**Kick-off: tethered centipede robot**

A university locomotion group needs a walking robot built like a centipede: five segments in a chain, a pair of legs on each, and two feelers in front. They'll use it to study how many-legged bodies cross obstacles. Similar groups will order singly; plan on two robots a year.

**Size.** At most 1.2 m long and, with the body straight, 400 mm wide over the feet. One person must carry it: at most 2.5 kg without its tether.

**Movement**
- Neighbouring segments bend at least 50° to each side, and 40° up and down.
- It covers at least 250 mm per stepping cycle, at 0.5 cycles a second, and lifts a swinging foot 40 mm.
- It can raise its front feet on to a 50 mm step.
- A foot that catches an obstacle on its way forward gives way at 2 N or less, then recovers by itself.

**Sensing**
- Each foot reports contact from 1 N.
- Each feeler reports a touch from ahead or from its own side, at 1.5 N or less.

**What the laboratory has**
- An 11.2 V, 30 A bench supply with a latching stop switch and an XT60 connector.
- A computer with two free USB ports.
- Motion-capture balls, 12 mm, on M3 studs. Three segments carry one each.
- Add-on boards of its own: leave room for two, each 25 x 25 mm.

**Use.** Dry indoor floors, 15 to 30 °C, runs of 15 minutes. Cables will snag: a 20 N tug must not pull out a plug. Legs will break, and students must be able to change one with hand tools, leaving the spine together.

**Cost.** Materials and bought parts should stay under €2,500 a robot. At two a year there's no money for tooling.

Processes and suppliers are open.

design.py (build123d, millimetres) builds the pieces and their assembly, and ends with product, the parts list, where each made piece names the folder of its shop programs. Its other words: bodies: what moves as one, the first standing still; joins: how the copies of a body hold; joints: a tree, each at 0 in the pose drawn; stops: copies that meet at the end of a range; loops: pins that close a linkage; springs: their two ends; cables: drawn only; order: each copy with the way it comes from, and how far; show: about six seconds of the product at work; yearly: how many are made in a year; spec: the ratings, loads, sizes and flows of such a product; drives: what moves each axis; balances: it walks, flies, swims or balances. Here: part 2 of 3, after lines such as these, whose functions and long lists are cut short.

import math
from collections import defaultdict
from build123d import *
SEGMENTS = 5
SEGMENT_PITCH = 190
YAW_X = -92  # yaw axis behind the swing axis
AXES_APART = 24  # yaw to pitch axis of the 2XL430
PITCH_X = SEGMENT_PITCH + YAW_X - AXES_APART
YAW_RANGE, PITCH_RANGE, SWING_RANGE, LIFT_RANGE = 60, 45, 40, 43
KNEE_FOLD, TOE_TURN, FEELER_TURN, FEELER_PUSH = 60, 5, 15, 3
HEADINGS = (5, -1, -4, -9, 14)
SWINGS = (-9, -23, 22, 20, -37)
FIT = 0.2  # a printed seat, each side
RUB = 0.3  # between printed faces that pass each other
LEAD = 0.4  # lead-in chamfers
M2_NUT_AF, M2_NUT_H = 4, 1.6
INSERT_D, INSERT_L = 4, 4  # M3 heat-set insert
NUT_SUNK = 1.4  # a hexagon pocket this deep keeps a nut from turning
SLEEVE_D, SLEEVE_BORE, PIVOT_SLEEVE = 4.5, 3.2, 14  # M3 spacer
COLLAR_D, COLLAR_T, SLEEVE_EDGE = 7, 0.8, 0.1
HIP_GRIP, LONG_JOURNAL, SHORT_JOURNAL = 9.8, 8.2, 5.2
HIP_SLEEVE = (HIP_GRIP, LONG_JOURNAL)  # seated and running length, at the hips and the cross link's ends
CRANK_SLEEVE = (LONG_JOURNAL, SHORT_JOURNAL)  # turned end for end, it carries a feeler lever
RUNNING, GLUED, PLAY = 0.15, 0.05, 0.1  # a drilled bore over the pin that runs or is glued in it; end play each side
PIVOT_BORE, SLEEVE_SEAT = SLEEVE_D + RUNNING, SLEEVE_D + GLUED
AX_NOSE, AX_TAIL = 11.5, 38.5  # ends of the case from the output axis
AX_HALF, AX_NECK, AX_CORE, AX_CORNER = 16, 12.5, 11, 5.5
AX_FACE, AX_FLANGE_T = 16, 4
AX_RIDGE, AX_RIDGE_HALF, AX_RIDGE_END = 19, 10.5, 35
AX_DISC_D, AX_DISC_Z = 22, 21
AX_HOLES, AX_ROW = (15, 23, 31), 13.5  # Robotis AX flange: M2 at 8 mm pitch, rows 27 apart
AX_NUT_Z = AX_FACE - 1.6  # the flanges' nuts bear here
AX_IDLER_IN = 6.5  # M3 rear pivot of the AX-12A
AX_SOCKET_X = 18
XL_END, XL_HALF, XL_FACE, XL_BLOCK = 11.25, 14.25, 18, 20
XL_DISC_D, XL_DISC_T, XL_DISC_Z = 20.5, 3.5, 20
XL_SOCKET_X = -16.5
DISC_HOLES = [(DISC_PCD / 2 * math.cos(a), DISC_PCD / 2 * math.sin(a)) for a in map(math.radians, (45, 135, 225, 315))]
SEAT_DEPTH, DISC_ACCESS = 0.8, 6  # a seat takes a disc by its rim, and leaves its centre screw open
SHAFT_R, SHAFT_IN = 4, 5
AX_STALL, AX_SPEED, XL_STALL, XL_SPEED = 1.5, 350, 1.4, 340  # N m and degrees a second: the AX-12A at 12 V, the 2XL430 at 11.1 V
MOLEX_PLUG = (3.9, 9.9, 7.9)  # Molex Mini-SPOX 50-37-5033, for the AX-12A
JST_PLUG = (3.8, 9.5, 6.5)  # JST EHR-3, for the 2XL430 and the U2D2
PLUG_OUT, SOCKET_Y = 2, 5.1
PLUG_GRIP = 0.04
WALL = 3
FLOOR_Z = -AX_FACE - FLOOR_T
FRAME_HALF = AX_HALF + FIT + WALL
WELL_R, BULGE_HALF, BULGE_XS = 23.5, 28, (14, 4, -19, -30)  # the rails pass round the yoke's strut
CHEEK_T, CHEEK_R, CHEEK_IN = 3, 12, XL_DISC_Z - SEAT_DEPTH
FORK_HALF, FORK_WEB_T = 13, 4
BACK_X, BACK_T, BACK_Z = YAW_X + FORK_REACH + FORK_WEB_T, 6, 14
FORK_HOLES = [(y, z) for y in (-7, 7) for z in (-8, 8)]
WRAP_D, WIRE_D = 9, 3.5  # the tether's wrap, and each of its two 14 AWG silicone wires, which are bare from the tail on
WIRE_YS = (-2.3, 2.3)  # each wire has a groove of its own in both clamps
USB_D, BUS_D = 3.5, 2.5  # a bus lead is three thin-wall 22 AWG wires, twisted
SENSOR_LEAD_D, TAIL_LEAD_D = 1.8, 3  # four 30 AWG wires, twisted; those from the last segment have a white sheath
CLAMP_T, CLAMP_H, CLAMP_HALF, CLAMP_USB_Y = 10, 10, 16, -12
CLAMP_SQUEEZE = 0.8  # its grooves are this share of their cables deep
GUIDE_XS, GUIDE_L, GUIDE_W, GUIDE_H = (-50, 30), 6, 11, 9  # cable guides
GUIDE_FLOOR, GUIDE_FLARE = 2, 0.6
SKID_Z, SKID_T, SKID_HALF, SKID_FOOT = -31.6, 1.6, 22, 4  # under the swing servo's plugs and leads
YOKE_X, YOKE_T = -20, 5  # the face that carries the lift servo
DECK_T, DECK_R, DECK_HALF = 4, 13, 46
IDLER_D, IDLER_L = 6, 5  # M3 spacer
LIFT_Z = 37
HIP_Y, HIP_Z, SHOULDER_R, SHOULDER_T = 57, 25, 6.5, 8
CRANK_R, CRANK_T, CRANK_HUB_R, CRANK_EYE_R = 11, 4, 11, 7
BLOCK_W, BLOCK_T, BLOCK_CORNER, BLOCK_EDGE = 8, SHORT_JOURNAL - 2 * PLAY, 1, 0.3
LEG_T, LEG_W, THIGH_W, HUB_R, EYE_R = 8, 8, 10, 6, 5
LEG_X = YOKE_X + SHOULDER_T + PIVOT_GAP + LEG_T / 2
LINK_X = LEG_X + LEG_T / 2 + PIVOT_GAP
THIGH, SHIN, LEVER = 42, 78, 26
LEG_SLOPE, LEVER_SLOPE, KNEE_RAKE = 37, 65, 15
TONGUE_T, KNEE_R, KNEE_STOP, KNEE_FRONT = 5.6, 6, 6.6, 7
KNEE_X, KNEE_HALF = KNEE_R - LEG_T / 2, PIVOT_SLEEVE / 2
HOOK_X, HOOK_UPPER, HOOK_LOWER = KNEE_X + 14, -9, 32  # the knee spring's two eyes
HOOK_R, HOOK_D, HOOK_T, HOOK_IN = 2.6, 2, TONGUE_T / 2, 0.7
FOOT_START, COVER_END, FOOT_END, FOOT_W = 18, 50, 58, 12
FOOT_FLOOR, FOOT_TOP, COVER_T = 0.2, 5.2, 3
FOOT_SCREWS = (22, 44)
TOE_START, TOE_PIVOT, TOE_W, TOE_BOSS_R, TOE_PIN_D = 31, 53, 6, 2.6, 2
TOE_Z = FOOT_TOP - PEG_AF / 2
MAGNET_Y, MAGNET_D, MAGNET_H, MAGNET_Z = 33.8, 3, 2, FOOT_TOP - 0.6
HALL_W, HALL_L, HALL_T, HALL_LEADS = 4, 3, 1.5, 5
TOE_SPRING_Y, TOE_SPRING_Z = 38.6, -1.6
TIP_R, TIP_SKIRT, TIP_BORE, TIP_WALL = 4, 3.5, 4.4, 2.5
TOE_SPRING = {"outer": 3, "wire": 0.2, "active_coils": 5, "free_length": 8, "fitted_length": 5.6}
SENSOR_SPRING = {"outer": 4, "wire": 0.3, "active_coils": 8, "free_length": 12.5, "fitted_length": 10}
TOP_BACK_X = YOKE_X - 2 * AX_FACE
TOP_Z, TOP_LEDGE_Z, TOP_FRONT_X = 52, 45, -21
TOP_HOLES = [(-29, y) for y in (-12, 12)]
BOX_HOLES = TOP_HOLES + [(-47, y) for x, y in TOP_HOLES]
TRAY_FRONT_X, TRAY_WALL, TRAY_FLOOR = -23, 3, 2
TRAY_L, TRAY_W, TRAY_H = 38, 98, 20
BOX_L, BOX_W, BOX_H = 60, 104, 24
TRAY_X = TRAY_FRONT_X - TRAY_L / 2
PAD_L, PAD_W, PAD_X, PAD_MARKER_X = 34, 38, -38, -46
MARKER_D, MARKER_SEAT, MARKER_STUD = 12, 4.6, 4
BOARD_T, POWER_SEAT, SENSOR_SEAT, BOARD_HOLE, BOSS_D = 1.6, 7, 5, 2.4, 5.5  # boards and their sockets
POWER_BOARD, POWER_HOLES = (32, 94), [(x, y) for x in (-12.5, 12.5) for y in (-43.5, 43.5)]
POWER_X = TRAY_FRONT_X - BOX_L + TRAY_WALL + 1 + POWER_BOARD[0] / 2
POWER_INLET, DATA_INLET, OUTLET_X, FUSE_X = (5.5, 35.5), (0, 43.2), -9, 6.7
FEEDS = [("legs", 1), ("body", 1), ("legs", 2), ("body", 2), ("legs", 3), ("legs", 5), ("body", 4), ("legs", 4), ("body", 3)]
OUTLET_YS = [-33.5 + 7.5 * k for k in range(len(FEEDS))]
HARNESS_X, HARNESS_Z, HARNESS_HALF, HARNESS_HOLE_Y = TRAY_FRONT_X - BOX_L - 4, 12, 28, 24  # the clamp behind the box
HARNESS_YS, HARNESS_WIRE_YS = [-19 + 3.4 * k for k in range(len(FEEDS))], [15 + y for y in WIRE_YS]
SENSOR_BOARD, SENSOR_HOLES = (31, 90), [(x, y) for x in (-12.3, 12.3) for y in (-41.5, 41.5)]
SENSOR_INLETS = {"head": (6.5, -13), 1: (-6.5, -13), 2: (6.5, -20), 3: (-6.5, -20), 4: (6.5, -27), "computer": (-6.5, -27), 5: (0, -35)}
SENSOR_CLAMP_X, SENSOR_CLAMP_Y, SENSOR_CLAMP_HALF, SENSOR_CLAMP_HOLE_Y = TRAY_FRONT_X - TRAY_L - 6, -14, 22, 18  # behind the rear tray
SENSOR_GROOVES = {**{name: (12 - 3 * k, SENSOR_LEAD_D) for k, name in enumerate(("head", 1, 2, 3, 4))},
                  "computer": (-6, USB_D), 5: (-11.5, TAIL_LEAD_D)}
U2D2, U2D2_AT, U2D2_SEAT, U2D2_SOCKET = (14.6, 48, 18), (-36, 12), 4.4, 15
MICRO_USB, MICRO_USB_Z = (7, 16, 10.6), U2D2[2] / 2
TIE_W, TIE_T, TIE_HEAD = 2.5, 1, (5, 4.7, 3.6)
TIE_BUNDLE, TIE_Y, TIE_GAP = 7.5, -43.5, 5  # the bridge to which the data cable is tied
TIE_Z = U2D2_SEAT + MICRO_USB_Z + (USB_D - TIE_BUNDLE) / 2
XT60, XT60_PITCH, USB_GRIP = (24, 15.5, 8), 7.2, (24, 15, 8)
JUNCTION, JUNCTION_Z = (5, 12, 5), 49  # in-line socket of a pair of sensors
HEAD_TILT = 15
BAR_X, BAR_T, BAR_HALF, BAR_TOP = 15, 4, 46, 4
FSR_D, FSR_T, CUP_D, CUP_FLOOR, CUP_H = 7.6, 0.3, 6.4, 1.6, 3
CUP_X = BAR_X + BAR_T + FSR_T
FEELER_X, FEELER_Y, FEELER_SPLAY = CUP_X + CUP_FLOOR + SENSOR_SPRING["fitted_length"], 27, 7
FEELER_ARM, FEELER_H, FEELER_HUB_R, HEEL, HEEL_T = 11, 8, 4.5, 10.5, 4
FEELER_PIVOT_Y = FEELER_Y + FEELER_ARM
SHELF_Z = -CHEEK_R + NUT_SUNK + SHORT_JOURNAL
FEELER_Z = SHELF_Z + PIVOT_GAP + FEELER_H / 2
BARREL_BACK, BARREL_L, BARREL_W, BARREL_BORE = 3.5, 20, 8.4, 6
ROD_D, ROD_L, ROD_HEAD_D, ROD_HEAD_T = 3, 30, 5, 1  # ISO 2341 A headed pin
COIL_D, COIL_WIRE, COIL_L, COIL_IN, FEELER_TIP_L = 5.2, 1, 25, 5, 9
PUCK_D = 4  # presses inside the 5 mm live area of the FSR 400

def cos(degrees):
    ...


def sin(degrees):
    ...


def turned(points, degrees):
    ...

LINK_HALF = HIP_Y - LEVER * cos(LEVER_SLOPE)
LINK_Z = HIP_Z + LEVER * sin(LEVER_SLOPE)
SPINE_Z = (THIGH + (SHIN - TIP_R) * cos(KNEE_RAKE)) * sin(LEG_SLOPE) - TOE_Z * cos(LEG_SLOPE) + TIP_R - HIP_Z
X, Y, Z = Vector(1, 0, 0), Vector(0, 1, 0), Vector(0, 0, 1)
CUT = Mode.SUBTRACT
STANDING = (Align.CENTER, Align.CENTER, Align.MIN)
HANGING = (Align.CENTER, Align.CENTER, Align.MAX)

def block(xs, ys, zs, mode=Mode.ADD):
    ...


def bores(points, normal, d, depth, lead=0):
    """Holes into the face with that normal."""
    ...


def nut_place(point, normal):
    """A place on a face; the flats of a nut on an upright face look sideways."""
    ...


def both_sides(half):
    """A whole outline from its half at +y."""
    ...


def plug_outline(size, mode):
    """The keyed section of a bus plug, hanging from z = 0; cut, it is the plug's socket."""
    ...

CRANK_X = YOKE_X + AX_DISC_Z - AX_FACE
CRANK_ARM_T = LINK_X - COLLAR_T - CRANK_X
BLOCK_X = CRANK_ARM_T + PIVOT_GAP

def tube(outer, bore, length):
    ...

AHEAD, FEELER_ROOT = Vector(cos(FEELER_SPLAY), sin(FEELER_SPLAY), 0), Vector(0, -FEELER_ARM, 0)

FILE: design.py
def make_feeler_lever():
    """Origin on the pivot, at half height; turned over, it serves the other side."""
    with BuildPart() as lever:
        with BuildSketch() as outline:
            Circle(FEELER_HUB_R)
            Rectangle(HEEL, HEEL_T, align=(Align.MAX, Align.CENTER))
            Polygon((-2.5, 0), (-2.5, -FEELER_ARM), (9, -FEELER_ARM + 2), (FEELER_HUB_R - 0.5, 1), align=None)
            with Locations(FEELER_ROOT):
                Polygon(*turned(both_sides([(BARREL_L, BARREL_W / 2 - 1), (9, BARREL_W / 2 - 1), (5, BARREL_W / 2),
                                            (-BARREL_BACK, BARREL_W / 2)]), FEELER_SPLAY), align=None)
            fillet([*outline.vertices().sort_by(Axis.X)[-2:], outline.vertices().sort_by(Axis.Y)[0]], 0.8)
        extrude(amount=FEELER_H / 2, both=True)
        mouth = FEELER_ROOT - AHEAD * BARREL_BACK
        bores([mouth], -AHEAD, ROD_D + RUNNING, BARREL_BACK + BARREL_L)
        bores([mouth], -AHEAD, BARREL_BORE, BARREL_BACK + ROD_HEAD_T, FIT)  # takes the rod's head and the spring's end
        for side in (-1, 1):
            bores([(0, 0, side * FEELER_H / 2)], side * Z, PIVOT_BORE, FEELER_H / 2, FIT)
    return lever.part


def make_feeler_tip():
    with BuildPart() as tip:
        Cylinder(COIL_D / 2 + 0.5, FEELER_TIP_L, align=STANDING)
        chamfer(tip.edges().group_by(Axis.Z)[-1], 1)
        Cylinder(COIL_D / 2 - COIL_WIRE - FIT / 2, COIL_IN, align=HANGING)
        chamfer(tip.edges().group_by(Axis.Z)[0], LEAD)
    return tip.part


def make_spring_cup():
    with BuildPart() as cup:
        Cylinder(CUP_D / 2, CUP_H, align=STANDING)
        chamfer(cup.edges().group_by(Axis.Z)[0], (CUP_D - PUCK_D) / 2)
        bores([(0, 0, CUP_H)], Z, SENSOR_SPRING["outer"] + 2 * FIT, CUP_H - CUP_FLOOR)
    return cup.part


# ================================================================ boards
def bare_board(size, holes):
    with BuildPart() as board:
        with BuildSketch():
            RectangleRounded(*size, 2)
            with Locations(*holes):
                Circle(BOARD_HOLE / 2, mode=CUT)
        extrude(amount=BOARD_T)
    return board.part


def make_power_board():
    return bare_board(POWER_BOARD, POWER_HOLES)


def make_sensor_board():
    return bare_board(SENSOR_BOARD, SENSOR_HOLES)


# ================================================================ bought units
def make_leg_servo():
    """AX-12A case: the output axis is z, the case lies toward +x."""
    with BuildPart() as case:
        with BuildSketch():
            Polygon(*both_sides([(AX_TAIL, AX_CORE), (11, AX_CORE), (9, AX_NECK), (AX_CORNER - AX_NOSE, AX_NECK),
                                 (-AX_NOSE, AX_NECK - AX_CORNER)]), align=None)
        extrude(amount=AX_FACE, both=True)
        with BuildSketch(Plane.XY.offset(AX_FACE - AX_FLANGE_T), Plane.XY.offset(-AX_FACE)):
            Polygon(*both_sides([(AX_TAIL, AX_CORE + 1), (AX_TAIL - 4, AX_HALF), (11, AX_HALF), (8, AX_NECK - 1)]), align=None)
        extrude(amount=AX_FLANGE_T)
        for x in (19, 27):  # ribs between the nut pockets
            block((x - 0.6, x + 0.6), (1 - AX_HALF, AX_HALF - 1), (-AX_FACE, AX_FACE))
        block((AX_DISC_D / 2 + 0.5, AX_RIDGE_END), (-AX_RIDGE_HALF, AX_RIDGE_HALF), (0, AX_RIDGE))
        with BuildSketch():
            Polygon(*both_sides([(AX_RIDGE_END, AX_RIDGE_HALF), (5 - AX_RIDGE_HALF, AX_RIDGE_HALF),
                                 (1 - AX_RIDGE_HALF, AX_RIDGE_HALF - 4)]), align=None)
        extrude(amount=-AX_RIDGE)
        for side in (-1, 1):
            bores([(x, y, side * AX_FACE) for x in AX_HOLES for y in (-AX_ROW, AX_ROW)], side * Z, 2.2, AX_FLANGE_T)
            with BuildSketch(Plane.XY.offset(side * AX_NUT_Z)):  # the nuts are pushed in from the side, and stay by friction
                with Locations(*[(x, AX_ROW) for x in AX_HOLES]):
                    RegularPolygon(M2_NUT_AF / 2, 6, major_radius=False, rotation=90)
                    Rectangle(M2_NUT_AF, AX_HALF, align=(Align.CENTER, Align.MIN))
                mirror(about=Plane.XZ)
            extrude(amount=M2_NUT_H + PLAY, dir=-side * Z, mode=CUT)
            with Locations(Location((AX_SOCKET_X, side * SOCKET_Y, -AX_RIDGE), (180, 0, 0))):
                plug_outline(MOLEX_PLUG, CUT)
            with Locations((AX_TAIL, 0, side * 7), (-AX_NOSE, 0, side * 7)):  # the seams between the case's three shells
                Box(0.6, 2 * AX_HALF, 0.4, mode=CUT)
        bores([(0, 0, AX_FACE)], Z, 2 * SHAFT_R + 0.1, SHAFT_IN)
        bores([(0, 0, -AX_RIDGE)], -Z, 3, AX_IDLER_IN)
        bores([(AX_RIDGE_END - 4, y, -AX_RIDGE) for y in (-6.5, 6.5)], -Z, 3.8, 1.5)  # case screws
    return case.part


def servo_disc(d, t, shaft):
    """Its face lies on z = 0."""
    with BuildPart() as disc:
        Cylinder(d / 2, t, align=HANGING)
        chamfer(disc.edges().group_by(Axis.Z)[-1], LEAD)
        Cylinder(SHAFT_R, shaft, align=HANGING)
        bores([(x, y, 0) for x, y in DISC_HOLES], Z, 2, t)
        bores([(0, 0, 0)], Z, DISC_ACCESS, 2)
        with Locations((0, 0, -2)):  # its sunk centre screw
            Cone(2.6, 2, 1.7, align=STANDING)
        for size in ((2.8, 0.6), (0.6, 2.8)):
            Box(*size, 1.2, align=HANGING, mode=CUT)
    return disc.part


AX_DISC_T = AX_DISC_Z - AX_FACE - RUB


def make_leg_servo_disc():
    return servo_disc(AX_DISC_D, AX_DISC_T, AX_DISC_Z - AX_FACE + SHAFT_IN)


def make_body_servo_disc():
    return servo_disc(XL_DISC_D, XL_DISC_T, XL_DISC_T + SHAFT_IN)


def make_body_servo():
    """2XL430 case: the yaw axis is z, the pitch axis lies along y behind it."""
    with BuildPart() as case:
        for plane in (Plane.XY, Plane((-AXES_APART, 0, 0), x_dir=-X, z_dir=Y)):
            with BuildSketch(plane) as half:
                with Locations(((XL_END - XL_BLOCK) / 2, 0)):
                    Rectangle(XL_END + XL_BLOCK, 2 * XL_HALF)
                fillet(half.vertices().group_by(Axis.X)[-1], 5)
            extrude(amount=XL_FACE, both=True)
        for centre, normal in ((Vector(), Z), (Vector(), -Z), (-AXES_APART * X, Y), (-AXES_APART * X, -Y)):
            sunk = XL_FACE - XL_DISC_Z + XL_DISC_T
            bores([centre + normal * XL_FACE], normal, XL_DISC_D + RUB, sunk + RUB)
            bores([centre + normal * XL_FACE], normal, 2 * SHAFT_R + 0.1, sunk + SHAFT_IN)
        for side in (-1, 1):  # the frame holes in the flanks of both halves
            bores([(x, side * XL_HALF, z) for x in (-4, 4) for z in (-6, 6)], side * Y, 2.1, 3)
            bores([(x - AXES_APART, y, side * XL_HALF) for x in (-4, 2) for y in (-6, 6)], side * Z, 2.1, 3)
        with Locations(*[(XL_SOCKET_X, y, XL_FACE) for y in (-SOCKET_Y, SOCKET_Y)]):
            plug_outline(JST_PLUG, CUT)
    return case.part


def crimp_plug(size):
    """Its wires leave at z = 0."""
    with BuildPart() as plug:
        plug_outline(size, Mode.ADD)
        bores([(0, y, 0) for y in (-2.5, 0, 2.5)], Z, 1.5, 2)
    return plug.part


def make_foot_tip():
    with BuildPart() as tip:
        with BuildSketch(Plane.XZ):
            Circle(TIP_R)
            Rectangle(2 * TIP_R, TIP_SKIRT, align=(Align.CENTER, Align.MAX))
            with Locations((0, -TIP_SKIRT)):
                Rectangle(TIP_R, TIP_R + TIP_SKIRT, align=Align.MIN, mode=Mode.INTERSECT)
        revolve(axis=Axis.Z)
        bores([(0, 0, -TIP_SKIRT)], -Z, TIP_BORE, TIP_SKIRT + TIP_R - TIP_WALL)
    return tip.part


def make_hall_sensor():
    with BuildPart() as sensor:
        Box(HALL_W, HALL_L, HALL_T, align=STANDING)
        chamfer(sensor.edges().filter_by(Axis.Y).group_by(Axis.Z)[-1], 0.6)
        for x in (-1.27, 0, 1.27):
            block((x - 0.2, x + 0.2), (-HALL_L / 2 - HALL_LEADS, 0), (0.5, 0.9))
    return sensor.part


def make_force_sensor():
    """FSR 400 on z = 0, its tail toward +x."""
    with BuildPart() as sensor:
        with BuildSketch():
            Circle(FSR_D / 2)
            Rectangle(9, 5, align=(Align.MIN, Align.CENTER))
        extrude(amount=FSR_T)
    return sensor.part


def make_feeler_coil():
    turns = round(COIL_L / COIL_WIRE / 2)
    ribs = [(COIL_D / 2 - 0.25 * (k % 2), COIL_L * k / (2 * turns)) for k in range(2 * turns + 1)]
    with BuildPart() as whisker:
        with BuildSketch(Plane.XZ):
            Polygon(*ribs, (COIL_D / 2 - COIL_WIRE, COIL_L), (COIL_D / 2 - COIL_WIRE, 0), align=None)
        revolve(axis=Axis.Z)
    return whisker.part


def make_feeler_rod():
    """The back of its head lies on z = 0."""
    with BuildPart() as rod:
        Cylinder(ROD_D / 2, ROD_HEAD_T + ROD_L, align=STANDING)
        chamfer(rod.edges().group_by(Axis.Z)[-1], LEAD)
        Cylinder(ROD_HEAD_D / 2, ROD_HEAD_T, align=STANDING)
    return rod.part


def make_toe_pin():
    with BuildPart() as pin:
        Cylinder(TOE_PIN_D / 2, FOOT_W, align=STANDING)
        chamfer(pin.edges().filter_by(GeomType.CIRCLE), FIT)
    return pin.part


def sleeve(d, length):
    with BuildPart() as spacer:
        add(tube(d, SLEEVE_BORE, length))
        chamfer(spacer.edges().filter_by(GeomType.CIRCLE).sort_by(SortBy.RADIUS)[-2:], SLEEVE_EDGE)
    return spacer.part


def make_insert():
    """Its mouth lies on z = 0."""
    with BuildPart() as insert:
        Cylinder(INSERT_D / 2, INSERT_L, align=HANGING)
        Hole(1.5)
    return insert.part


def make_marker():
    with BuildPart() as marker:
        with Locations((0, 0, MARKER_D / 2)):
            Sphere(MARKER_D / 2 - 0.01)
        Cylinder(3, 2, align=STANDING)
        Cylinder(1.5, MARKER_STUD, align=HANGING)
    return marker.part


def make_bus_interface():
    """U2D2, lying on one flank so that the TTL socket in the other looks up."""
    with BuildPart() as unit:
        Box(*U2D2, align=STANDING)
        fillet(unit.edges().filter_by(Axis.Z), 2)
        chamfer(unit.edges().group_by(Axis.Z)[-1], 0.8)
        with Locations((0, -U2D2[1] / 2, MICRO_USB_Z)):
            Box(1.8, 10, 6.85, mode=CUT)  # USB micro-B
        with Locations((0, U2D2_SOCKET, U2D2[2])):
            plug_outline(JST_PLUG, CUT)
    return unit.part


def make_micro_usb_plug():
    """Its shell points along +y from the origin."""
    with BuildPart() as plug:
        Box(*MICRO_USB, align=(Align.CENTER, Align.MAX, Align.CENTER))
        fillet(plug.edges().filter_by(Axis.Y), 2)
        Box(1.8 + PLUG_GRIP, 10, 6.85 + PLUG_GRIP)
    return plug.part


def make_cable_tie():
    """Closed round the y axis, its tail cut off."""
    r = TIE_BUNDLE / 2
    with BuildPart() as tie:
        with BuildSketch(Plane.XZ):  # the strap leaves the head sideways and comes back into it
            for reach, mode in ((r + TIE_T, Mode.ADD), (r, CUT)):
                Circle(reach, mode=mode)
                Rectangle(reach, reach, align=Align.MIN, mode=mode)
        extrude(amount=TIE_W / 2, both=True)
        with Locations((r + TIE_T / 2, 0, r)):
            Box(*TIE_HEAD, align=STANDING)
    return tie.part


def make_sensor_socket():
    """Its back lies on x = 0."""
    with BuildPart() as socket:
        Box(*JUNCTION, align=(Align.MAX, Align.CENTER, Align.CENTER))
        chamfer(socket.edges().filter_by(Axis.Y).group_by(Axis.X)[0], 0.8)
    return socket.part


def make_power_plug():
    """XT60, lying on z = 0; its wires leave at x = 0."""
    with BuildPart() as plug:
        Box(*XT60, align=(Align.MIN, Align.CENTER, Align.MIN))
        chamfer(plug.edges().filter_by(Axis.X).group_by(Axis.Y)[-1], 2.5)
        bores([(XT60[0], y, XT60[2] / 2) for y in (-XT60_PITCH / 2, XT60_PITCH / 2)], X, 4.4, 7)
        for x in (4, 6, 8):
            block((x, x + 1), (-5, 3), (XT60[2] - 0.5, XT60[2]), CUT)
    return plug.part


def make_usb_plug():
    """USB-A, lying on z = 0; its cable leaves at x = 0."""
    with BuildPart() as plug:
        Box(*USB_GRIP, align=(Align.MIN, Align.CENTER, Align.MIN))
        fillet(plug.edges().filter_by(Axis.X), 2)
        with Locations((USB_GRIP[0] + 6, 0, USB_GRIP[2] / 2)):
            Box(12, 12, 4.5)
            Box(12, 11.3, 1.9, align=STANDING, mode=CUT)
    return plug.part


def make_magnet():
    with BuildPart() as magnet:
        Cylinder(MAGNET_D / 2, MAGNET_H, align=STANDING)
    return magnet.part


def screw(d, length, head_d, head_h, rounding, key):
    """Origin under the head, shank toward -z. key: the hexagon socket, or 0 for a cross recess."""
    with BuildPart() as part:
        Cylinder(head_d / 2, head_h, align=STANDING)
        fillet(part.edges().group_by(Axis.Z)[-1], rounding)
        Cylinder(d / 2, length, align=HANGING)
        with BuildSketch(Plane.XY.offset(head_h)):
            if key:
                RegularPolygon(key / 2, 6, major_radius=False)
            else:
                Rectangle(d, 0.5)
                Rectangle(0.5, d)
        extrude(amount=-0.55 * head_h, mode=CUT)
    return part.part


def nut(d, across, height, collar=0):
    with BuildPart() as part:
        with BuildSketch():
            RegularPolygon(across / 2, 6, major_radius=False)
        extrude(amount=height)
        if collar:
            Cylinder(across / 2 - 0.25, collar, align=STANDING)
        Hole(d / 2)
    return part.part


# ================================================================ the copies, and what ties them together
PLACES, BODIES = defaultdict(list), defaultdict(list)
JOINTS, JOINS, STOPS, LOOPS, SPRINGS, DRIVES = [], [], [], [], [], []


def point(place, *local):
    return [round(v, 3) for v in (place * Pos(*local)).position]


def way(place, local):
    return [round(v, 5) for v in (place * Pos(local)).position - place.position]


def put(piece, body, place):
    PLACES[piece].append(place)
    BODIES[body].append(name := f"{piece}-{len(PLACES[piece])}")
    return name


def put_on(piece, body, place, points, normal):
    """Screws or nuts on a face."""
    return [put(piece, body, place * nut_place(p, normal)) for p in points]


def step(copies, place, local, travel=20):
    return {"put": [copies] if isinstance(copies, str) else copies, "from": way(place, local), "travel": travel}


def fasten(piece, body, place, points, normal):
    return step(put_on(piece, body, place, points, normal), place, normal)


def group(name, steps, place, local, travel):
    return [{"group": name, "steps": steps}, step(f"@{name}", place, local, travel)]


def hinge(name, on, moves, place, local, **more):
    JOINTS.append({"name": name, "type": "hinge", "on": on, "moves": moves, "at": point(place), "axis": way(place, local), **more})


def drive(joint, case, disc, stall, speed):
    """Rated at a third of stall, which is an estimate."""
    DRIVES.append({"joint": joint, "by": [case, disc], "rated": round(stall / 3, 2), "peak": stall, "speed": speed})


def disc_screws(piece, body, disc, wall):
    return fasten(piece, body, disc, [(x, y, wall) for x, y in DISC_HOLES], Z)


def bus_plug(piece, body, case, socket):
    """socket: z out of its mouth."""
    plug = put(piece, body, socket * Pos(0, 0, PLUG_OUT))
    JOINS.append([plug, case, "press"])  # a friction catch holds it, and a hand pulls it out
    return step(plug, socket, Z, 10)


def flange_nuts(body, servo, holes, face):
    """Into the pockets of an AX-12A from both sides. face: 1 for the flange at the disc, -1 for the other."""
    return [step([put("Nut M2", body, servo * Pos(x, side * AX_ROW, face * AX_NUT_Z) * Rot(90 + 90 * face, 0, 90)) for x in holes],
                 servo, side * Y, 8) for side in (-1, 1)]


def inserts(body, holder, place, points, normal):
    melted_in = put_on("Insert M3", body, place, points, normal)
    JOINS.extend([insert, holder, "press"] for insert in melted_in)  # set with a hot iron
    return step(melted_in, place, normal, 8)


def bolt(piece, body, place, heads, normal, grip):
    """The two steps for lock nuts and screws. heads: where each screw's head bears."""
    return ({**fasten("Lock nut", body, place, [Vector(p) - normal * grip for p in heads], -normal), "travel": 8},
            {**fasten(piece, body, place, heads, normal), "travel": 30})


def glue_sleeves(piece, body, holder, place, ends, normal):
    """ends: where each sleeve's z = 0 lies."""
    sleeves = put_on(piece, body, place, ends, normal)
    JOINS.extend([spacer, holder, "glue"] for spacer in sleeves)
    return step(sleeves, place, normal)


def hip_pivots(body, holder, place, seats):
    """The three steps for hip sleeves, lock nuts and screws. seats: where each collar bears on the holder's rear face."""
    seated, running = HIP_SLEEVE
    return (glue_sleeves("Hip sleeve", body, holder, place, [Vector(p) + X * seated for p in seats], -X),
            *bolt("Hip screw", body, place, [Vector(p) - X * (COLLAR_T + running) for p in seats], -X, seated + COLLAR_T + running))


CRANK_PIN_GRIP = sum(CRANK_SLEEVE) + COLLAR_T
NUMBERS = range(1, SEGMENTS + 1)
MIDDLE = 3
FRAMES, BLOCKS = {1: Pos((MIDDLE - 1) * SEGMENT_PITCH, 0, SPINE_Z) * Rot(0, 0, HEADINGS[0])}, {}
for n in NUMBERS[:-1]:
    BLOCKS[n] = FRAMES[n] * Pos(YAW_X, 0, 0) * Rot(0, 0, HEADINGS[n] - HEADINGS[n - 1])
    FRAMES[n + 1] = BLOCKS[n] * Pos(-AXES_APART - PITCH_X, 0, 0)
YOKES = {n: FRAMES[n] * Rot(0, 0, SWINGS[n - 1]) for n in NUMBERS}
HEAD = FRAMES[1] * Pos(PITCH_X, 0, 0) * Rot(0, -HEAD_TILT, 0)
LIFT_SERVO = Plane((YOKE_X - AX_FACE, 0, LIFT_Z), x_dir=-Z, z_dir=X).location
ALONG_X, ALONG_Y = Rot(0, 90, 0), Rot(-90, 0, 0)
SIDES = {"left": 1, "right": -1}


def ax_socket(side):
    return Location((AX_SOCKET_X, side * SOCKET_Y, -AX_RIDGE), (180, 0, 0))


def leg_places(n, side):
    """Hip, knee and shin; then thigh and foot once more, with z out of their upper faces on either side."""
    hip = YOKES[n] * Pos(LEG_X, side * HIP_Y, HIP_Z) * Rot(-LEG_SLOPE if side > 0 else 180 + LEG_SLOPE, 0, 0)
    knee = hip * Pos(KNEE_X, THIGH, 0)
    shin, upright = knee * Rot(0, 0, -KNEE_RAKE), Rot(0, 90 - 90 * side, 0)
    return hip, knee, shin, hip * upright, shin * upright


def build_leg(n, hand):
    """Built aside with its hip sleeve, by which it is then plugged into the shoulder."""
    tag, side = f"{n} {hand}", SIDES[hand]
    hip, knee, shin, thigh, foot = leg_places(n, side)
    upper_body, lower_body, toe_body = f"upper leg {tag}", f"lower leg {tag}", f"toe {tag}"
    upper = put(f"{hand.title()} upper leg", upper_body, hip)
    lower = put(f"{hand.title()} lower leg", lower_body, shin)
    toe = put("Toe", toe_body, foot)
    magnet = put("Toe magnet", toe_body, foot * Pos(0, MAGNET_Y, MAGNET_Z - MAGNET_H))
    tip = put("Foot tip", toe_body, foot * Pos(0, SHIN - TIP_R, TOE_Z) * ALONG_Y)
    spring_seat = foot * Pos(0, TOE_SPRING_Y, TOE_SPRING_Z)
    toe_spring = put("Toe spring", lower_body, spring_seat)
    toe_pin = put("Toe pin", lower_body, foot * Pos(-FOOT_W / 2, TOE_PIVOT, 0) * ALONG_X)
    cover = put("Foot cover", lower_body, foot * Pos(0, 0, FOOT_TOP))
    hall = put("Hall sensor", lower_body, foot * Pos(0, MAGNET_Y, FOOT_TOP + COVER_T - HALL_T))
    hook_z = -side * HOOK_T / 2
    knee_spring = put("Knee spring", upper_body, hip * Pos(HOOK_X, HOOK_UPPER + HOOK_IN, hook_z) * ALONG_Y * Rot(0, 0, 90))
    hip_sleeve, hip_nut, hip_screw = hip_pivots(upper_body, upper, hip, [(-LEG_T / 2, 0, 0)])

    hinge(f"hip {tag}", f"yoke {n}", upper_body, hip, X)  # the cross link sets its range: 20 degrees up, 17 down
    # The knee folds while its foot is in the air.
    hinge(f"knee {tag}", upper_body, lower_body, knee, Z, range=[0, KNEE_FOLD], after={f"lift {n}": side * LIFT_RANGE})
    hinge(f"toe {tag}", lower_body, toe_body, foot * Pos(0, TOE_PIVOT, 0), X, range=[0, TOE_TURN])
    STOPS.extend({"joint": f"knee {tag}", "at": at, "between": [lower, upper]} for at in (0, KNEE_FOLD))
    STOPS.extend({"joint": f"toe {tag}", "at": at, "between": [toe, stop]} for at, stop in ((0, cover), (TOE_TURN, lower)))
    SPRINGS.append({"copy": knee_spring, "from": [upper_body, point(hip, HOOK_X, HOOK_UPPER + HOOK_IN, hook_z)],
                    "to": [lower_body, point(hip, HOOK_X, HOOK_LOWER - HOOK_IN, hook_z)]})
    SPRINGS.append({"copy": toe_spring, "from": [lower_body, point(spring_seat)],
                    "to": [toe_body, point(spring_seat, 0, 0, TOE_SPRING["fitted_length"])]})
    JOINS.extend([[magnet, toe, "glue"], [tip, toe, "glue"], [hall, cover, "glue"], [toe_pin, lower, "glue"]])  # the pin at its ends
    steps = [{"put": [lower]}, step(toe_spring, foot, Z),
             *group(f"toe {tag}", [{"put": [toe]}, step(magnet, foot, -Z), step(tip, foot, Y)], foot, Z, 20), step(toe_pin, foot, X),
             step(cover, foot, Z), step(hall, foot, Z),
             fasten("Nut M2", lower_body, foot, [(0, y, NUT_SUNK - TONGUE_T / 2) for y in FOOT_SCREWS], -Z),
             fasten("Screw M2x12", lower_body, foot, [(0, y, FOOT_TOP + COVER_T) for y in FOOT_SCREWS], Z),
             step(upper, hip, -Y), glue_sleeves("Pivot sleeve", upper_body, upper, thigh, [(side * KNEE_X, THIGH, -KNEE_HALF)], Z),
             *bolt("Pivot screw", upper_body, thigh, [(side * KNEE_X, THIGH, KNEE_HALF)], Z, PIVOT_SLEEVE), hip_sleeve]
    return [*group(f"leg {tag}", steps, hip, X, 30), hip_nut, hip_screw, step(knee_spring, hip, X)]


def build_clamp(piece, body, holder, pad, hole_y):
    return [inserts(body, holder, pad, [(0, y, 0) for y in (-hole_y, hole_y)], -X), step(put(piece, body, pad), pad, -X),
            fasten("Clamp screw", body, pad, [(-CLAMP_T, y, 0) for y in (-hole_y, hole_y)], -X)]


def build_top(n):
    """What rides on the top bracket: a marker pad, a tray or the electronics box."""
    body, top = f"yoke {n}", YOKES[n] * Pos(0, 0, TOP_Z)
    piece = {1: "Marker pad", 2: "Tray", 3: "Electronics box", 4: "Sensor tray", 5: "Marker pad"}[n]
    holder = put(piece, body, top)
    steps = [step(holder, top, Z),
             fasten("Tapping screw 2.2x6.5", body, top, [(x, y, TRAY_FLOOR) for x, y in (BOX_HOLES if n == 3 else TOP_HOLES)], Z)]
    if n in (3, 4):
        board, seat, holes = (("Power board", top * Pos(POWER_X, 0, POWER_SEAT), POWER_HOLES) if n == 3 else
                              ("Sensor board", top * Pos(TRAY_X, 0, SENSOR_SEAT), SENSOR_HOLES))
        steps += [step(put(board, body, seat), top, Z, 30), fasten("Tapping screw 2.2x6.5", body, seat, [(*p, BOARD_T) for p in holes], Z)]
    else:
        steps.append(step(put("Marker", body, top * Pos(TRAY_X if piece == "Tray" else PAD_MARKER_X, 0, MARKER_SEAT)), top, Z))
    if n == 3:
        place = top * Pos(*U2D2_AT, U2D2_SEAT)
        interface = put("Bus interface", body, place)
        usb = put("Micro USB plug", body, place * Pos(0, -U2D2[1] / 2, MICRO_USB_Z))
        tie = put("Cable tie", body, top * Pos(U2D2_AT[0], TIE_Y, TIE_Z))
        JOINS.extend([[interface, holder, "glue"], [usb, interface, "press"], [tie, holder, "tie"]])  # the glue is double-sided tape
        steps += [step(interface, top, Z, 30), bus_plug("JST bus plug", body, interface, place * Pos(0, U2D2_SOCKET, U2D2[2])),
                  {"put": [usb], "path": [way(top, -7 * Y), way(top, 30 * Z)]}, {"put": [tie], "in_place": "tied"}]
        steps += build_clamp("Harness clamp", body, holder, top * Pos(HARNESS_X, 0, HARNESS_Z), HARNESS_HOLE_Y)
    if n == 4:
        steps += build_clamp("Sensor clamp", body, holder, top * Pos(SENSOR_CLAMP_X, SENSOR_CLAMP_Y, HARNESS_Z), SENSOR_CLAMP_HOLE_Y)
    return steps

def build_segment(n):
    frame, yoke = FRAMES[n], YOKES[n]
    frame_body, yoke_body, crank_body, link_body, block_body = (f"{name} {n}" for name in ("frame", "yoke", "crank", "link", "block"))
    spine = put("Segment frame", frame_body, frame)

    if n < SEGMENTS:
        holes, screws, grip = FORK_HOLES, "Fork screw", FORK_WEB_T
        rear = put("White yaw fork" if n == SEGMENTS - 1 else "Yaw fork", frame_body, frame * Pos(YAW_X, 0, 0))
    else:
        holes, screws, grip = FORK_HOLES[1::2], "Clamp screw", CLAMP_T
        rear = put("Tether clamp", frame_body, frame * Pos(BACK_X, 0, holes[0][1]))
    steps = [{"put": [spine]}, inserts(frame_body, spine, frame, [(BACK_X, y, z) for y, z in holes], -X), step(rear, frame, -X),
             fasten(screws, frame_body, frame, [(BACK_X - grip, y, z) for y, z in holes], -X)]

    lift = yoke * LIFT_SERVO
    swing_disc_place, lift_disc_place = yoke * Pos(0, 0, AX_DISC_Z), lift * Pos(0, 0, AX_DISC_Z)
    swing_case, swing_disc = put("Leg servo", frame_body, frame), put("Leg servo disc", yoke_body, swing_disc_place)
    lift_case, lift_disc = put("Leg servo", yoke_body, lift), put("Leg servo disc", crank_body, lift_disc_place)
    bracket = put("Top bracket", yoke_body, yoke)
    socket = put("Sensor socket", yoke_body, yoke * Pos(TOP_BACK_X - WALL, 0, JUNCTION_Z))
    JOINS.append([socket, bracket, "glue"])
    rows = (-AX_ROW, AX_ROW)
    steps += group(f"shoulder {n}", [
        {"put": [put("Shoulder yoke", yoke_body, yoke)]}, step([lift_case, lift_disc], yoke, -X),
        *flange_nuts(yoke_body, lift, AX_HOLES[1:], 1), *flange_nuts(yoke_body, lift, AX_HOLES[:2], -1),
        fasten("Screw M2x8", yoke_body, yoke, [(YOKE_X + DECK_T, y, LIFT_Z - s) for s in AX_HOLES[1:] for y in rows], X),
        step(bracket, yoke, -X, 40),
        fasten("Screw M2x8", yoke_body, yoke, [(TOP_BACK_X - WALL, y, LIFT_Z - s) for s in AX_HOLES[:2] for y in rows], -X),
        step(socket, yoke, -X), bus_plug("Bus plug", yoke_body, lift_case, lift * ax_socket(1)),
        step([swing_case, swing_disc], yoke, X, 40), disc_screws("Screw M2x8", yoke_body, swing_disc_place, DECK_T),
        fasten("Idler sleeve", frame_body, frame, [(0, 0, -AX_RIDGE)], -Z),
        fasten("Fork screw", frame_body, frame, [(0, 0, -AX_RIDGE - IDLER_L)], -Z),
        *flange_nuts(frame_body, frame, AX_HOLES[::2], -1)], frame, Z, 50)
    steps += [fasten("Screw M2x8", frame_body, frame, [(AX_HOLES[0], y, FLOOR_Z) for y in rows], -Z),
              *[bus_plug("Bus plug", frame_body, swing_case, frame * ax_socket(side)) for side in (-1, 1)],
              step(put("Belly skid", frame_body, frame), frame, -Z),
              fasten("Screw M2x12", frame_body, frame, [(AX_HOLES[-1], y, FLOOR_Z - SKID_FOOT) for y in rows], -Z)]

    crank, link = yoke * Pos(CRANK_X, 0, LIFT_Z), yoke * Pos(LINK_X, 0, LINK_Z)
    arm, bar = put("Lift crank", crank_body, crank), put("Cross link", link_body, link)
    slider = put("Slide block", block_body, crank * Pos(BLOCK_X, 0, CRANK_R) * ALONG_X)
    pin_head = [(CRANK_ARM_T - CRANK_SLEEVE[0], 0, CRANK_R)]
    crank_nut, crank_pin = bolt("Crank pin", crank_body, crank, pin_head, -X, CRANK_PIN_GRIP)
    link_sleeves, link_nuts, link_screws = hip_pivots(link_body, bar, link, [(0, y, 0) for y in (-LINK_HALF, LINK_HALF)])
    steps += [*group(f"crank {n}", [{"put": [arm]}, glue_sleeves("Crank sleeve", crank_body, arm, crank, pin_head, X), step(slider, crank, X),
                                    crank_pin, crank_nut], yoke, Z, 30),
              disc_screws("Screw M2x8", crank_body, lift_disc_place, CRANK_T)]
    for hand in SIDES:
        steps += build_leg(n, hand)
    steps += [*group(f"link {n}", [{"put": [bar]}, link_sleeves], yoke, X, 30), link_nuts, link_screws, *build_top(n)]

    swung = SWINGS[n - 1]
    hinge(f"swing {n}", frame_body, yoke_body, swing_disc_place, Z, range=[-SWING_RANGE - swung, SWING_RANGE - swung])
    hinge(f"lift {n}", yoke_body, crank_body, crank, X, range=[-LIFT_RANGE, LIFT_RANGE])
    hinge(f"link {n}", f"upper leg {n} left", link_body, yoke * Pos(LINK_X, LINK_HALF, LINK_Z), X)
    LOOPS.append({"between": [link_body, f"upper leg {n} right"], "at": point(yoke, LINK_X, -LINK_HALF, LINK_Z), "axis": way(yoke, X)})
    pin = point(crank, BLOCK_X + BLOCK_T / 2, 0, CRANK_R)
    JOINTS.append({"name": f"block {n}", "type": "slide", "on": link_body, "moves": block_body, "at": pin, "axis": way(yoke, Z)})
    LOOPS.append({"between": [block_body, crank_body], "at": pin, "axis": way(yoke, X)})
    drive(f"swing {n}", swing_case, swing_disc, AX_STALL, AX_SPEED)
    drive(f"lift {n}", lift_case, lift_disc, AX_STALL, AX_SPEED)
    return [{"group": f"segment {n}", "steps": steps}]


def build_body_joint(n):
    """The two-axis servo between segment n and the one behind it."""
    block_place, body, front, rear = BLOCKS[n], f"body servo {n}", f"frame {n}", f"frame {n + 1}"
    yaw, pitch = FRAMES[n] * Pos(YAW_X, 0, 0), FRAMES[n + 1] * Pos(PITCH_X, 0, 0)
    yaw_places = [yaw * Plane(Z * s * XL_DISC_Z, x_dir=X, z_dir=Z * s).location for s in (1, -1)]
    pitch_places = [pitch * Plane(Y * s * XL_DISC_Z, x_dir=X, z_dir=Y * s).location for s in (1, -1)]
    case = put("Body servo", body, block_place)
    discs = [put(piece, owner, place) for owner, places in ((front, yaw_places), (rear, pitch_places))
             for piece, place in zip(("Body servo disc", "Body servo idler"), places)]
    bent = HEADINGS[n] - HEADINGS[n - 1]
    # The full bend needs both leg pairs square to their frames: legs that are swung toward each other meet sooner.
    bend = {"range": [-YAW_RANGE - bent, YAW_RANGE - bent], "after": {f"swing {k}": -SWINGS[k - 1] for k in (n, n + 1)}}
    if n >= MIDDLE:
        hinge(f"yaw {n}", front, body, yaw, Z, **bend)
        hinge(f"pitch {n}", body, rear, pitch, Y, range=[-PITCH_RANGE, PITCH_RANGE])
    else:
        hinge(f"pitch {n}", rear, body, pitch, -Y, range=[-PITCH_RANGE, PITCH_RANGE])
        hinge(f"yaw {n}", body, front, yaw, -Z, **bend)
    drive(f"yaw {n}", case, discs[0], XL_STALL, XL_SPEED)
    drive(f"pitch {n}", case, discs[2], XL_STALL, XL_SPEED)
    return [step([case, *discs], yaw, -X, 40), *[disc_screws("Screw M2x6", front, place, CHEEK_T) for place in yaw_places],
            *build_segment(n + 1), step(f"@segment {n + 1}", pitch, -X, 40),
            *[disc_screws("Screw M2x6", rear, place, CHEEK_T) for place in pitch_places],
            bus_plug("JST bus plug", body, case, block_place * Pos(XL_SOCKET_X, -SOCKET_Y, XL_FACE))]


def build_head():
    body, pitch = "frame 1", FRAMES[1] * Pos(PITCH_X, 0, 0)
    bracket = put("Head bracket", body, HEAD)
    socket = put("Sensor socket", body, HEAD * Pos(BAR_X, 0, 0))
    JOINS.append([socket, bracket, "glue"])
    steps = [{"put": [bracket]}, step(socket, HEAD, Z)]
    for hand, side in SIDES.items():
        lever_body, feeler_body = f"feeler lever {hand}", f"feeler {hand}"
        axis = HEAD * Pos(FEELER_X, side * FEELER_PIVOT_Y, FEELER_Z) * Rot(90 - 90 * side, 0, 0)
        root = axis * Pos(FEELER_ROOT) * Rot(0, 0, FEELER_SPLAY) * ALONG_X
        pressed = HEAD * Plane((CUP_X, side * FEELER_Y, FEELER_Z), x_dir=Z, z_dir=X).location
        sensor, cup = put("Force sensor", body, pressed * Pos(0, 0, -FSR_T)), put("Spring cup", body, pressed)
        spring = put("Sensor spring", feeler_body, pressed * Pos(0, 0, CUP_FLOOR))
        lever, rod = put("Feeler lever", lever_body, axis), put("Feeler rod", feeler_body, root)
        whisker = put("Feeler coil", feeler_body, root * Pos(0, 0, BARREL_L + FEELER_PUSH))
        tip = put("Feeler tip", feeler_body, root * Pos(0, 0, BARREL_L + FEELER_PUSH + COIL_L))
        pin_head = [(FEELER_X, side * FEELER_PIVOT_Y, SHELF_Z + COLLAR_T + LONG_JOURNAL)]
        spacer = step(glue_sleeves("Crank sleeve", body, bracket, HEAD, pin_head, -Z)["put"], HEAD, Z)  # the short end goes in first
        hinge(f"feeler {hand}", body, lever_body, axis, -Z, range=[0, FEELER_TURN])
        JOINTS.append({"name": f"feeler push {hand}", "type": "slide", "on": lever_body, "moves": feeler_body,
                       "at": point(root, 0, 0, BARREL_L / 2), "axis": way(root, -Z), "range": [0, FEELER_PUSH]})
        STOPS.extend({"joint": f"feeler {hand}", "at": at, "between": [lever, bracket]} for at in (0, FEELER_TURN))
        STOPS.extend({"joint": f"feeler push {hand}", "at": at, "between": [stop, lever]} for at, stop in ((0, rod), (FEELER_PUSH, whisker)))
        SPRINGS.append({"copy": spring, "from": [feeler_body, point(root)], "to": [body, point(pressed, 0, 0, CUP_FLOOR)]})
        JOINS.extend([[sensor, bracket, "glue"], [cup, sensor, "glue"], [whisker, rod, "glue"], [tip, whisker, "glue"]])
        steps += [step(sensor, HEAD, Z), step(cup, HEAD, Z), spacer,
                  *group(feeler_body, [{"put": [lever]}, step(rod, root, -Z, 40), step(whisker, root, Z), step(tip, root, Z)], HEAD, Z, 20),
                  *bolt("Pivot screw", body, HEAD, pin_head, Z, CRANK_PIN_GRIP), step(spring, HEAD, Z)]
    return [*group("head", steps, pitch, X, 40),
            *[fasten("Tapping screw 2.2x9.5", body, pitch, [(x, side * (XL_DISC_Z + CHEEK_T), z) for x, z in DISC_HOLES],
                     side * Y) for side in (1, -1)]]


ORDER = [*build_segment(1), {"put": ["@segment 1"]}, *build_head()]
for n in NUMBERS[:-1]:
    ORDER += build_body_joint(n)

# ================================================================ cables
BLACK, SERVO_BLACK, GREY, BLUE = "#28282a plastic", "#18181a plastic", "#b9b9b5 plastic", "#2f55b0 plastic"
RED, DARK_RED, DARK, WHITE = "#8e2a26 plastic", "#4e1c1e plastic", "#202022 plastic", "#e6e4de plastic"
STILL = f"frame {MIDDLE}"
LANE_Z = FLOOR_Z + GUIDE_FLOOR + GUIDE_H / 2
BELLY_Z = -AX_RIDGE - PLUG_OUT - 3 * BUS_D  # where the leads lie in the skid
XT60_Z, EH_Z = (TOP_Z + POWER_SEAT + BOARD_T + h for h in (10, 7.1))  # tops of the boards' sockets
PH_Z = TOP_Z + SENSOR_SEAT + BOARD_T + 5.7
SLACK = {-1: (26, 30), 1: (50, 2)}  # how far out and how high the loops stand beside a body joint, on the right and on the left
FLOOR_PLUGS = {"power": Pos(-333, 264, 0) * Rot(0, 0, -10), "bus": Pos(-44, 249, 0) * Rot(0, 0, 25), "sensors": Pos(-362, 240, 0) * Rot(0, 0, 2)}
ORDER.append({"put": [put("Power plug" if use == "power" else "USB plug", STILL, place) for use, place in FLOOR_PLUGS.items()],
              "from": [0, 0, 1], "travel": 10})


def on(body, place, *points):
    """Points of a cable on one body: x, y, z, and its direction where that is fixed."""
    return [(body, Vector(point(place, *p[:3])), Vector(way(place, p[3])) if len(p) > 3 else None) for p in points]


def on_frame(n, *points):
    return on(f"frame {n}", FRAMES[n], *points)


def on_yoke(n, *points):
    return on(f"yoke {n}", YOKES[n], *points)


def on_joint(n, *points):
    return on(f"body servo {n}", BLOCKS[n], *points)


def on_floor(*points):
    return on(STILL, Pos(), *points)


def cable(d, finish, *runs):
    points, through = [p for run in runs for p in run], []
    for k, (body, at, heading) in enumerate(points):
        if heading is None:
            before, after = at - points[k - 1][1], points[k + 1][1] - at
            heading = before.normalized() * after.length + after.normalized() * before.length
        through.append([body, list(at), [round(v, 4) for v in heading.normalized()]])
    return {"d": d, "finish": finish, "through": through}


def backward(run):
    return [(body, at, None if heading is None else -heading) for body, at, heading in reversed(run)]


def guide(n, which, lane):
    """Forward through the rear (0) or front (1) guide of a frame."""
    return on_frame(n, (GUIDE_XS[which], lane[0], LANE_Z + lane[1], X))


def bulge(n, lane):
    """Forward past the widest part of a frame."""
    out = math.copysign(BULGE_HALF - FRAME_HALF + 1, lane[0])
    return on_frame(n, *[(x, lane[0] + out, LANE_Z + lane[1], X) for x in BULGE_XS[2:0:-1]])


def along_frame(n, lane):
    return guide(n, 0, lane) + bulge(n, lane) + guide(n, 1, lane)


def slack(n, lane):
    """The loop beside body joint n, going forward. It stands further out on the inside of a bend."""
    side, bent = math.copysign(1, lane[0]), HEADINGS[n] - HEADINGS[n - 1]
    out, height = SLACK[side]
    return on_joint(n, (-AXES_APART / 2, lane[0] + side * out - bent / 2, height + 1.2 * lane[1], X))


def out_of_skid(n, side):
    """Out of one of the two plugs under the swing servo, and sideways over the skid's floor."""
    return on_frame(n, (AX_SOCKET_X, side * SOCKET_Y, -AX_RIDGE - PLUG_OUT, -Z), (AX_SOCKET_X, side * (SOCKET_Y + 3 * BUS_D), BELLY_Z, side * Y),
                    (AX_SOCKET_X, side * SKID_HALF, BELLY_Z, side * Y))


def over_wall(n, socket, clamp_x, y, d, level):
    """Up from a board's socket to that level, over the back wall and down through the clamp behind it."""
    start, end = Vector(socket), Vector(clamp_x - d * CLAMP_SQUEEZE / 2, y, 0)
    across = Vector(end.X - start.X, end.Y - start.Y, 0)
    crest = (start.X + across.X / 2, start.Y + across.Y / 2, level + across.length / 2, across.normalized())
    return on_yoke(n, (*start, Z), (start.X, start.Y, level, Z), crest, (end.X, y, level, -Z), (end.X, y, TOP_Z + HARNESS_Z - CLAMP_H / 2 - 1, -Z))


def through_harness(socket, y, d):
    return over_wall(MIDDLE, (POWER_X + socket[0], *socket[1:]), HARNESS_X, y, d, max(socket[2] + 1, TOP_Z + BOX_H - 2))


def feed(k):
    """From outlet k of the power board along the right side, to a segment's swing servo or to a body servo.
    Under the harness clamp it hangs in a loop, which pays out when the box swings to the left."""
    use, n = FEEDS[k]
    lane = (-21.2 - 2.6 * (k % 2), 2.8 - 2.8 * (k % 5 // 2))
    run = through_harness((OUTLET_X, OUTLET_YS[k], EH_Z), HARNESS_YS[k], BUS_D)
    top = on_joint(n, (XL_SOCKET_X, -SOCKET_Y, XL_FACE + PLUG_OUT, -Z)) if use == "body" else []
    if (use, n) == ("body", MIDDLE):
        run += on_joint(n, (-2, -30, 38), (-30, -40, 38), (-40, -16, 46), (-24, -SOCKET_Y, 38))
    elif n <= MIDDLE:
        run += on_frame(MIDDLE, (-76 - 2 * k, -68 + 2 * k, 22), (-82 - 2 * k, -64 + k, -14 - 2 * k), (-72 - k, -34 + k % 2 * 3, -18 - 2 * k))
        for ahead in range(MIDDLE, n, -1):
            run += along_frame(ahead, lane) + (slack(ahead - 1, lane) if use == "legs" or ahead > n + 1 else [])
        if use == "body":
            run += on_frame(n + 1, (58, -36, 6)) + on_joint(n, (-32, -26, 36), (-20, -12, 38))
        else:
            run += guide(n, 0, lane) + bulge(n, lane)[:1] + on_frame(n, (7, -34, -23))
    else:
        out = 3 * (k - 5)
        run += on_joint(MIDDLE, (-2 - out / 2, -54, 34 + out / 2), (-14 - out, -80, 14), (-16 - out / 2, -68, -22 - out),
                        (-38, -34 + out / 2, -23 - out / 2))
        if (use, n) != ("legs", 4):
            run += backward(along_frame(4, lane))
        if use == "body":
            run += on_frame(4, (-74, -32, 8)) + on_joint(n, (2, -24, 38), (-13, -11, 38))
        else:
            run += (backward(slack(4, lane)) if n == 5 else []) + backward(guide(n, 1, lane))
            run += on_frame(n, (19, -33, -12, -Y), (17, -42, -20, -Z), (AX_SOCKET_X, -33, BELLY_Z, Y))
    return cable(BUS_D, RED if use == "legs" else DARK_RED, run, top or backward(out_of_skid(n, -1)))


def lift_lead(n):
    plug = (YOKE_X - AX_FACE - AX_RIDGE - PLUG_OUT, SOCKET_Y, LIFT_Z - AX_SOCKET_X)
    bow = max(10 - SWINGS[n - 1], 0) / 3  # the more the servo is swung to this side, the further its lead stands out
    return cable(BUS_D, DARK, out_of_skid(n, 1), on_frame(n, (10, 40, -25), (-10, 50 + bow, -20)),
                 on_yoke(n, (-46, 48 + bow, 5), (-56, 33, 21), (plug[0] - 8, plug[1] + 8, plug[2], -Y), (*plug, X)))


def foot_lead(n, side):
    """From the Hall sensor up the leg, with a bow over knee and hip."""
    tag = f"{n} {'left' if side > 0 else 'right'}"
    thigh, foot = leg_places(n, side)[3:]
    top, socket_x = FOOT_TOP + COVER_T, TOP_BACK_X - WALL - JUNCTION[0] / 2
    return cable(1.2, RED, on(f"lower leg {tag}", foot, (0, MAGNET_Y - HALL_L / 2 - HALL_LEADS, top - 0.6, Z - Y),
                              (0, FOOT_SCREWS[0], top + 3.6), (0, 13, top + 3)),
                 on(f"upper leg {tag}", thigh, (side * 6, THIGH - 2, 18), (0, 22, 7), (-side * 3, 8, 10)),
                 on_yoke(n, (-28, side * 60, 39), (-54, side * 34, 42), (socket_x, side * JUNCTION[1] / 2, JUNCTION_Z, -side * Y)))


def into_tray(name):
    """Up through the sensor clamp, over the back rim of the fourth tray, down to a socket of the sensor board."""
    (x, y), (groove, d) = SENSOR_INLETS[name], SENSOR_GROOVES[name]
    return backward(over_wall(4, (TRAY_X + x, y, PH_Z), SENSOR_CLAMP_X, SENSOR_CLAMP_Y + groove, d, TOP_Z + TRAY_H - 2))


def out_of_socket(n):
    return on_yoke(n, (TOP_BACK_X - WALL - JUNCTION[0], 0, JUNCTION_Z, -X))


def sensor_lead(n):
    """From a pair of sensors (0: the feelers) back along the left side to the sensor board."""
    lane = (FRAME_HALF + 1.3, 3.3 - 2.2 * n)
    if n:
        out = 62 - SWINGS[n - 1] / 2  # the more the yoke is swung to this side, the wider the loop
        run = out_of_socket(n) + on_yoke(n, (-72, 14, 45)) + on_joint(n, (16, out - 8, 26), (-18, out, -16))
    else:
        run = on("frame 1", HEAD, (BAR_X - JUNCTION[0], 0, 0, -X), (-1, 4, 12)) + on_frame(1, (60, 20, 20), (46, 28, 2))
        run += backward(slack(1, lane) + along_frame(1, lane))
    for k in range(max(n, 1) + 1, 5):
        run += backward((slack(k, lane) if k < 4 else []) + along_frame(k, lane))
    run += on_frame(4, (-70, 32 + 2 * n, 0), (-80, 30 + 2 * n, 30)) + on_yoke(4, (-77 - 2 * n, 12 - 3 * n, 39 - n))
    return cable(SENSOR_LEAD_D, DARK_RED if n % 2 else "#77777a plastic", run, into_tray(n or "head"))


def feeler_lead(side):
    y = side * FEELER_Y
    return cable(1, RED, on("frame 1", HEAD, (CUP_X, y, FEELER_Z + 9, Z), (CUP_X - 2, y - side * 6, 15), (BAR_X - 2, side * 14, 13.5),
                            (BAR_X - 2.5, side * 11, 6), (BAR_X - 2.5, side * JUNCTION[1] / 2, 0, -side * Y)))


def clamped(y, d):
    """Down through a groove of the tether clamp."""
    return on_frame(SEGMENTS, *[(BACK_X - d * CLAMP_SQUEEZE / 2, y, FORK_HOLES[1][1] + z, -Z) for z in (CLAMP_H / 2 + 1, -CLAMP_H / 2 - 1)])


def from_floor_plug(use, y=0):
    return on(STILL, FLOOR_PLUGS[use], (0, y, 4, -X))


def wrapped(length, beside=0):
    """The axis of one of the tether's two wrapped lengths, or a wire that lies so far beside it."""
    return on_floor(*[(x + beside * sin(heading), y - beside * cos(heading), z, Vector(cos(heading), sin(heading), rise))
                      for x, y, z, heading, rise in WRAPS[length]])


def power_wire(k):
    """Minus (0) or plus (1), from the XT60 plug along the left side to the power board's inlet."""
    side, lane = 2 * k - 1, (FRAME_HALF + 5 + (WIRE_D + FIT) * k, -2)
    beside, out = side * WIRE_D / 2, (WIRE_D + 0.5) * k
    return cable(WIRE_D, RED if k else DARK, from_floor_plug("power", side * XT60_PITCH / 2), wrapped(0, beside), wrapped(1, beside),
                 on_frame(5, (-60 - out, 84, 8), (-74 - out, 34, 40 - out)), clamped(WIRE_YS[1 - k], WIRE_D),
                 on_frame(5, (-79 - out, 6, -17 - out), (-75 - out / 2, 21 + out, -22 - out / 2)),
                 along_frame(5, lane), slack(4, lane), along_frame(4, lane),
                 on_joint(3, (-42, 40 + out, -22 - out), (-20, 68 + out, -18 - out), (-12, 56 + out, 20 + out)),
                 on_yoke(MIDDLE, (HARNESS_X - 3 - out, 32 + out, 36)),
                 backward(through_harness((POWER_INLET[0] + side * XT60_PITCH / 2, POWER_INLET[1], XT60_Z), HARNESS_WIRE_YS[1 - k], WIRE_D)))


U2D2_TOP = TOP_Z + U2D2_SEAT + U2D2[2]
USB_Y, USB_Z = U2D2_AT[1] - U2D2[1] / 2 - MICRO_USB[1], TOP_Z + U2D2_SEAT + MICRO_USB_Z
USB_LANE = (FRAME_HALF + 7, 2)
# The wrap leaves the wires bare at the plug, at the bend on the floor and from the tail on: x, y, z, heading and rise
WRAPS = [[(-345, 266, WRAP_D / 2, 170, 0), (-407, 276, WRAP_D / 2, 172, 0)],
         [(-443, 262, WRAP_D / 2, 252, 0), (-452, 200, 8, 270, 0.12), (-450, 140, 22, 272, 0.4)]]

# Rails and what they feed
#   11.2 V: 30 A bench supply with its latching stop switch in the plus lead, which cuts all drives; XT60 plug, two 14 AWG silicone
#     wires (wrapped as far as the tail), XT60 inlet. All of these bear the supply's 30 A. Walking draws about 5 A, all 18 axes stalled 25 A.
#   Nine unspliced 22 AWG leads (ground, 11.2 V, data) on 3 A plugs, each behind a 3 A blade fuse of its own on the power board.
#     Five run from JST EH to Molex plugs, into a swing servo and through it to the lift servo (2 x 1.4 A at stall);
#     four have JST EH plugs at both ends, each for one body servo (2 x 1.4 A).
#     Every servo holds its own driver and encoder; there are no brakes or fans.
#   Data: white USB cable, U2D2 (5 V from USB), data inlet of the power board, third wire of each lead.
#   5 V, 0.5 A: blue USB serial cable to the sensor board, which draws 0.1 A. One four-wire lead for each pair of Hall sensors
#     (6 mA each) and one for the two force sensors reach its analogue inputs.
# A clamp or tie takes every lead before it reaches a board. From there to the first guide, and from guide to guide, each lead is
# 10 mm or more longer than its way round the links with swing, yaw and pitch at the worst ends of their ranges.
CABLES = [
    *[power_wire(k) for k in range(2)],
    *[cable(WRAP_D, WHITE, wrapped(length)) for length in range(len(WRAPS))],
    cable(USB_D, WHITE, from_floor_plug("bus"), on_floor((-115, 214, 2.5), (-200, 196, 3), (-250, 130, 14)), on_frame(4, (-86, 40, 48)),
          on_yoke(4, (-56, 26, 86), (-4, 14, 76)), on_frame(4, (40, -18, 56)), on_joint(3, (-14, -60, 42)),
          on_yoke(3, (-70, -78, 44), (-42, -70, 60), (U2D2_AT[0], -BOX_W / 2, USB_Z, Y), (U2D2_AT[0], USB_Y, USB_Z, Y))),
    cable(USB_D, BLUE, from_floor_plug("sensors"), on_floor((-402, 222, 3), (-434, 176, 4), (-440, 100, 46)),
          on_frame(5, (-68, 26, 60), (-72, -6, 46)), clamped(CLAMP_USB_Y, USB_D),
          on_frame(5, (-79, -10, -22), (-88, 12, -31), (-78, 34, -17)), along_frame(5, USB_LANE),
          on_joint(4, (-42, 36, -4), (-14, 52, 14), (6, 36, 34)), on_frame(4, (-76, 0, 30)), on_yoke(4, (-72, -14, 40)), into_tray("computer")),
    cable(TAIL_LEAD_D, WHITE, out_of_socket(5), on_yoke(5, (-71, -12, 48, -Y), (-56, -48, 38)),
          on_frame(5, (-64, -42, 2), (-44, -56, -20), (-16, -74, -28), (26, -108, -30), (70, -108, -32)),
          on_frame(4, (-54, -72, -12), (-56, -55, 28)), into_tray(5)),
    cable(SENSOR_LEAD_D, DARK, out_of_socket(4), on_yoke(4, (-67, -4, 45), (-68, -12, 48)), into_tray(4)),
    cable(BUS_D, DARK, on_yoke(3, (U2D2_AT[0], U2D2_AT[1] + U2D2_SOCKET, U2D2_TOP + PLUG_OUT, Z), (-47, 44, U2D2_TOP + 16),
                           (POWER_X + DATA_INLET[0], DATA_INLET[1], EH_Z, -Z))),
    *[feed(k) for k in range(len(FEEDS))],
    *[lift_lead(n) for n in NUMBERS],
    *[foot_lead(n, side) for n in NUMBERS for side in SIDES.values()],
    *[sensor_lead(n) for n in range(4)],
    *[feeler_lead(side) for side in SIDES.values()],
]

BODY_WAVE, LEG_WAVE, LIFT_WAVE, STRIDE_STEPS = 16, 16, 32, 10
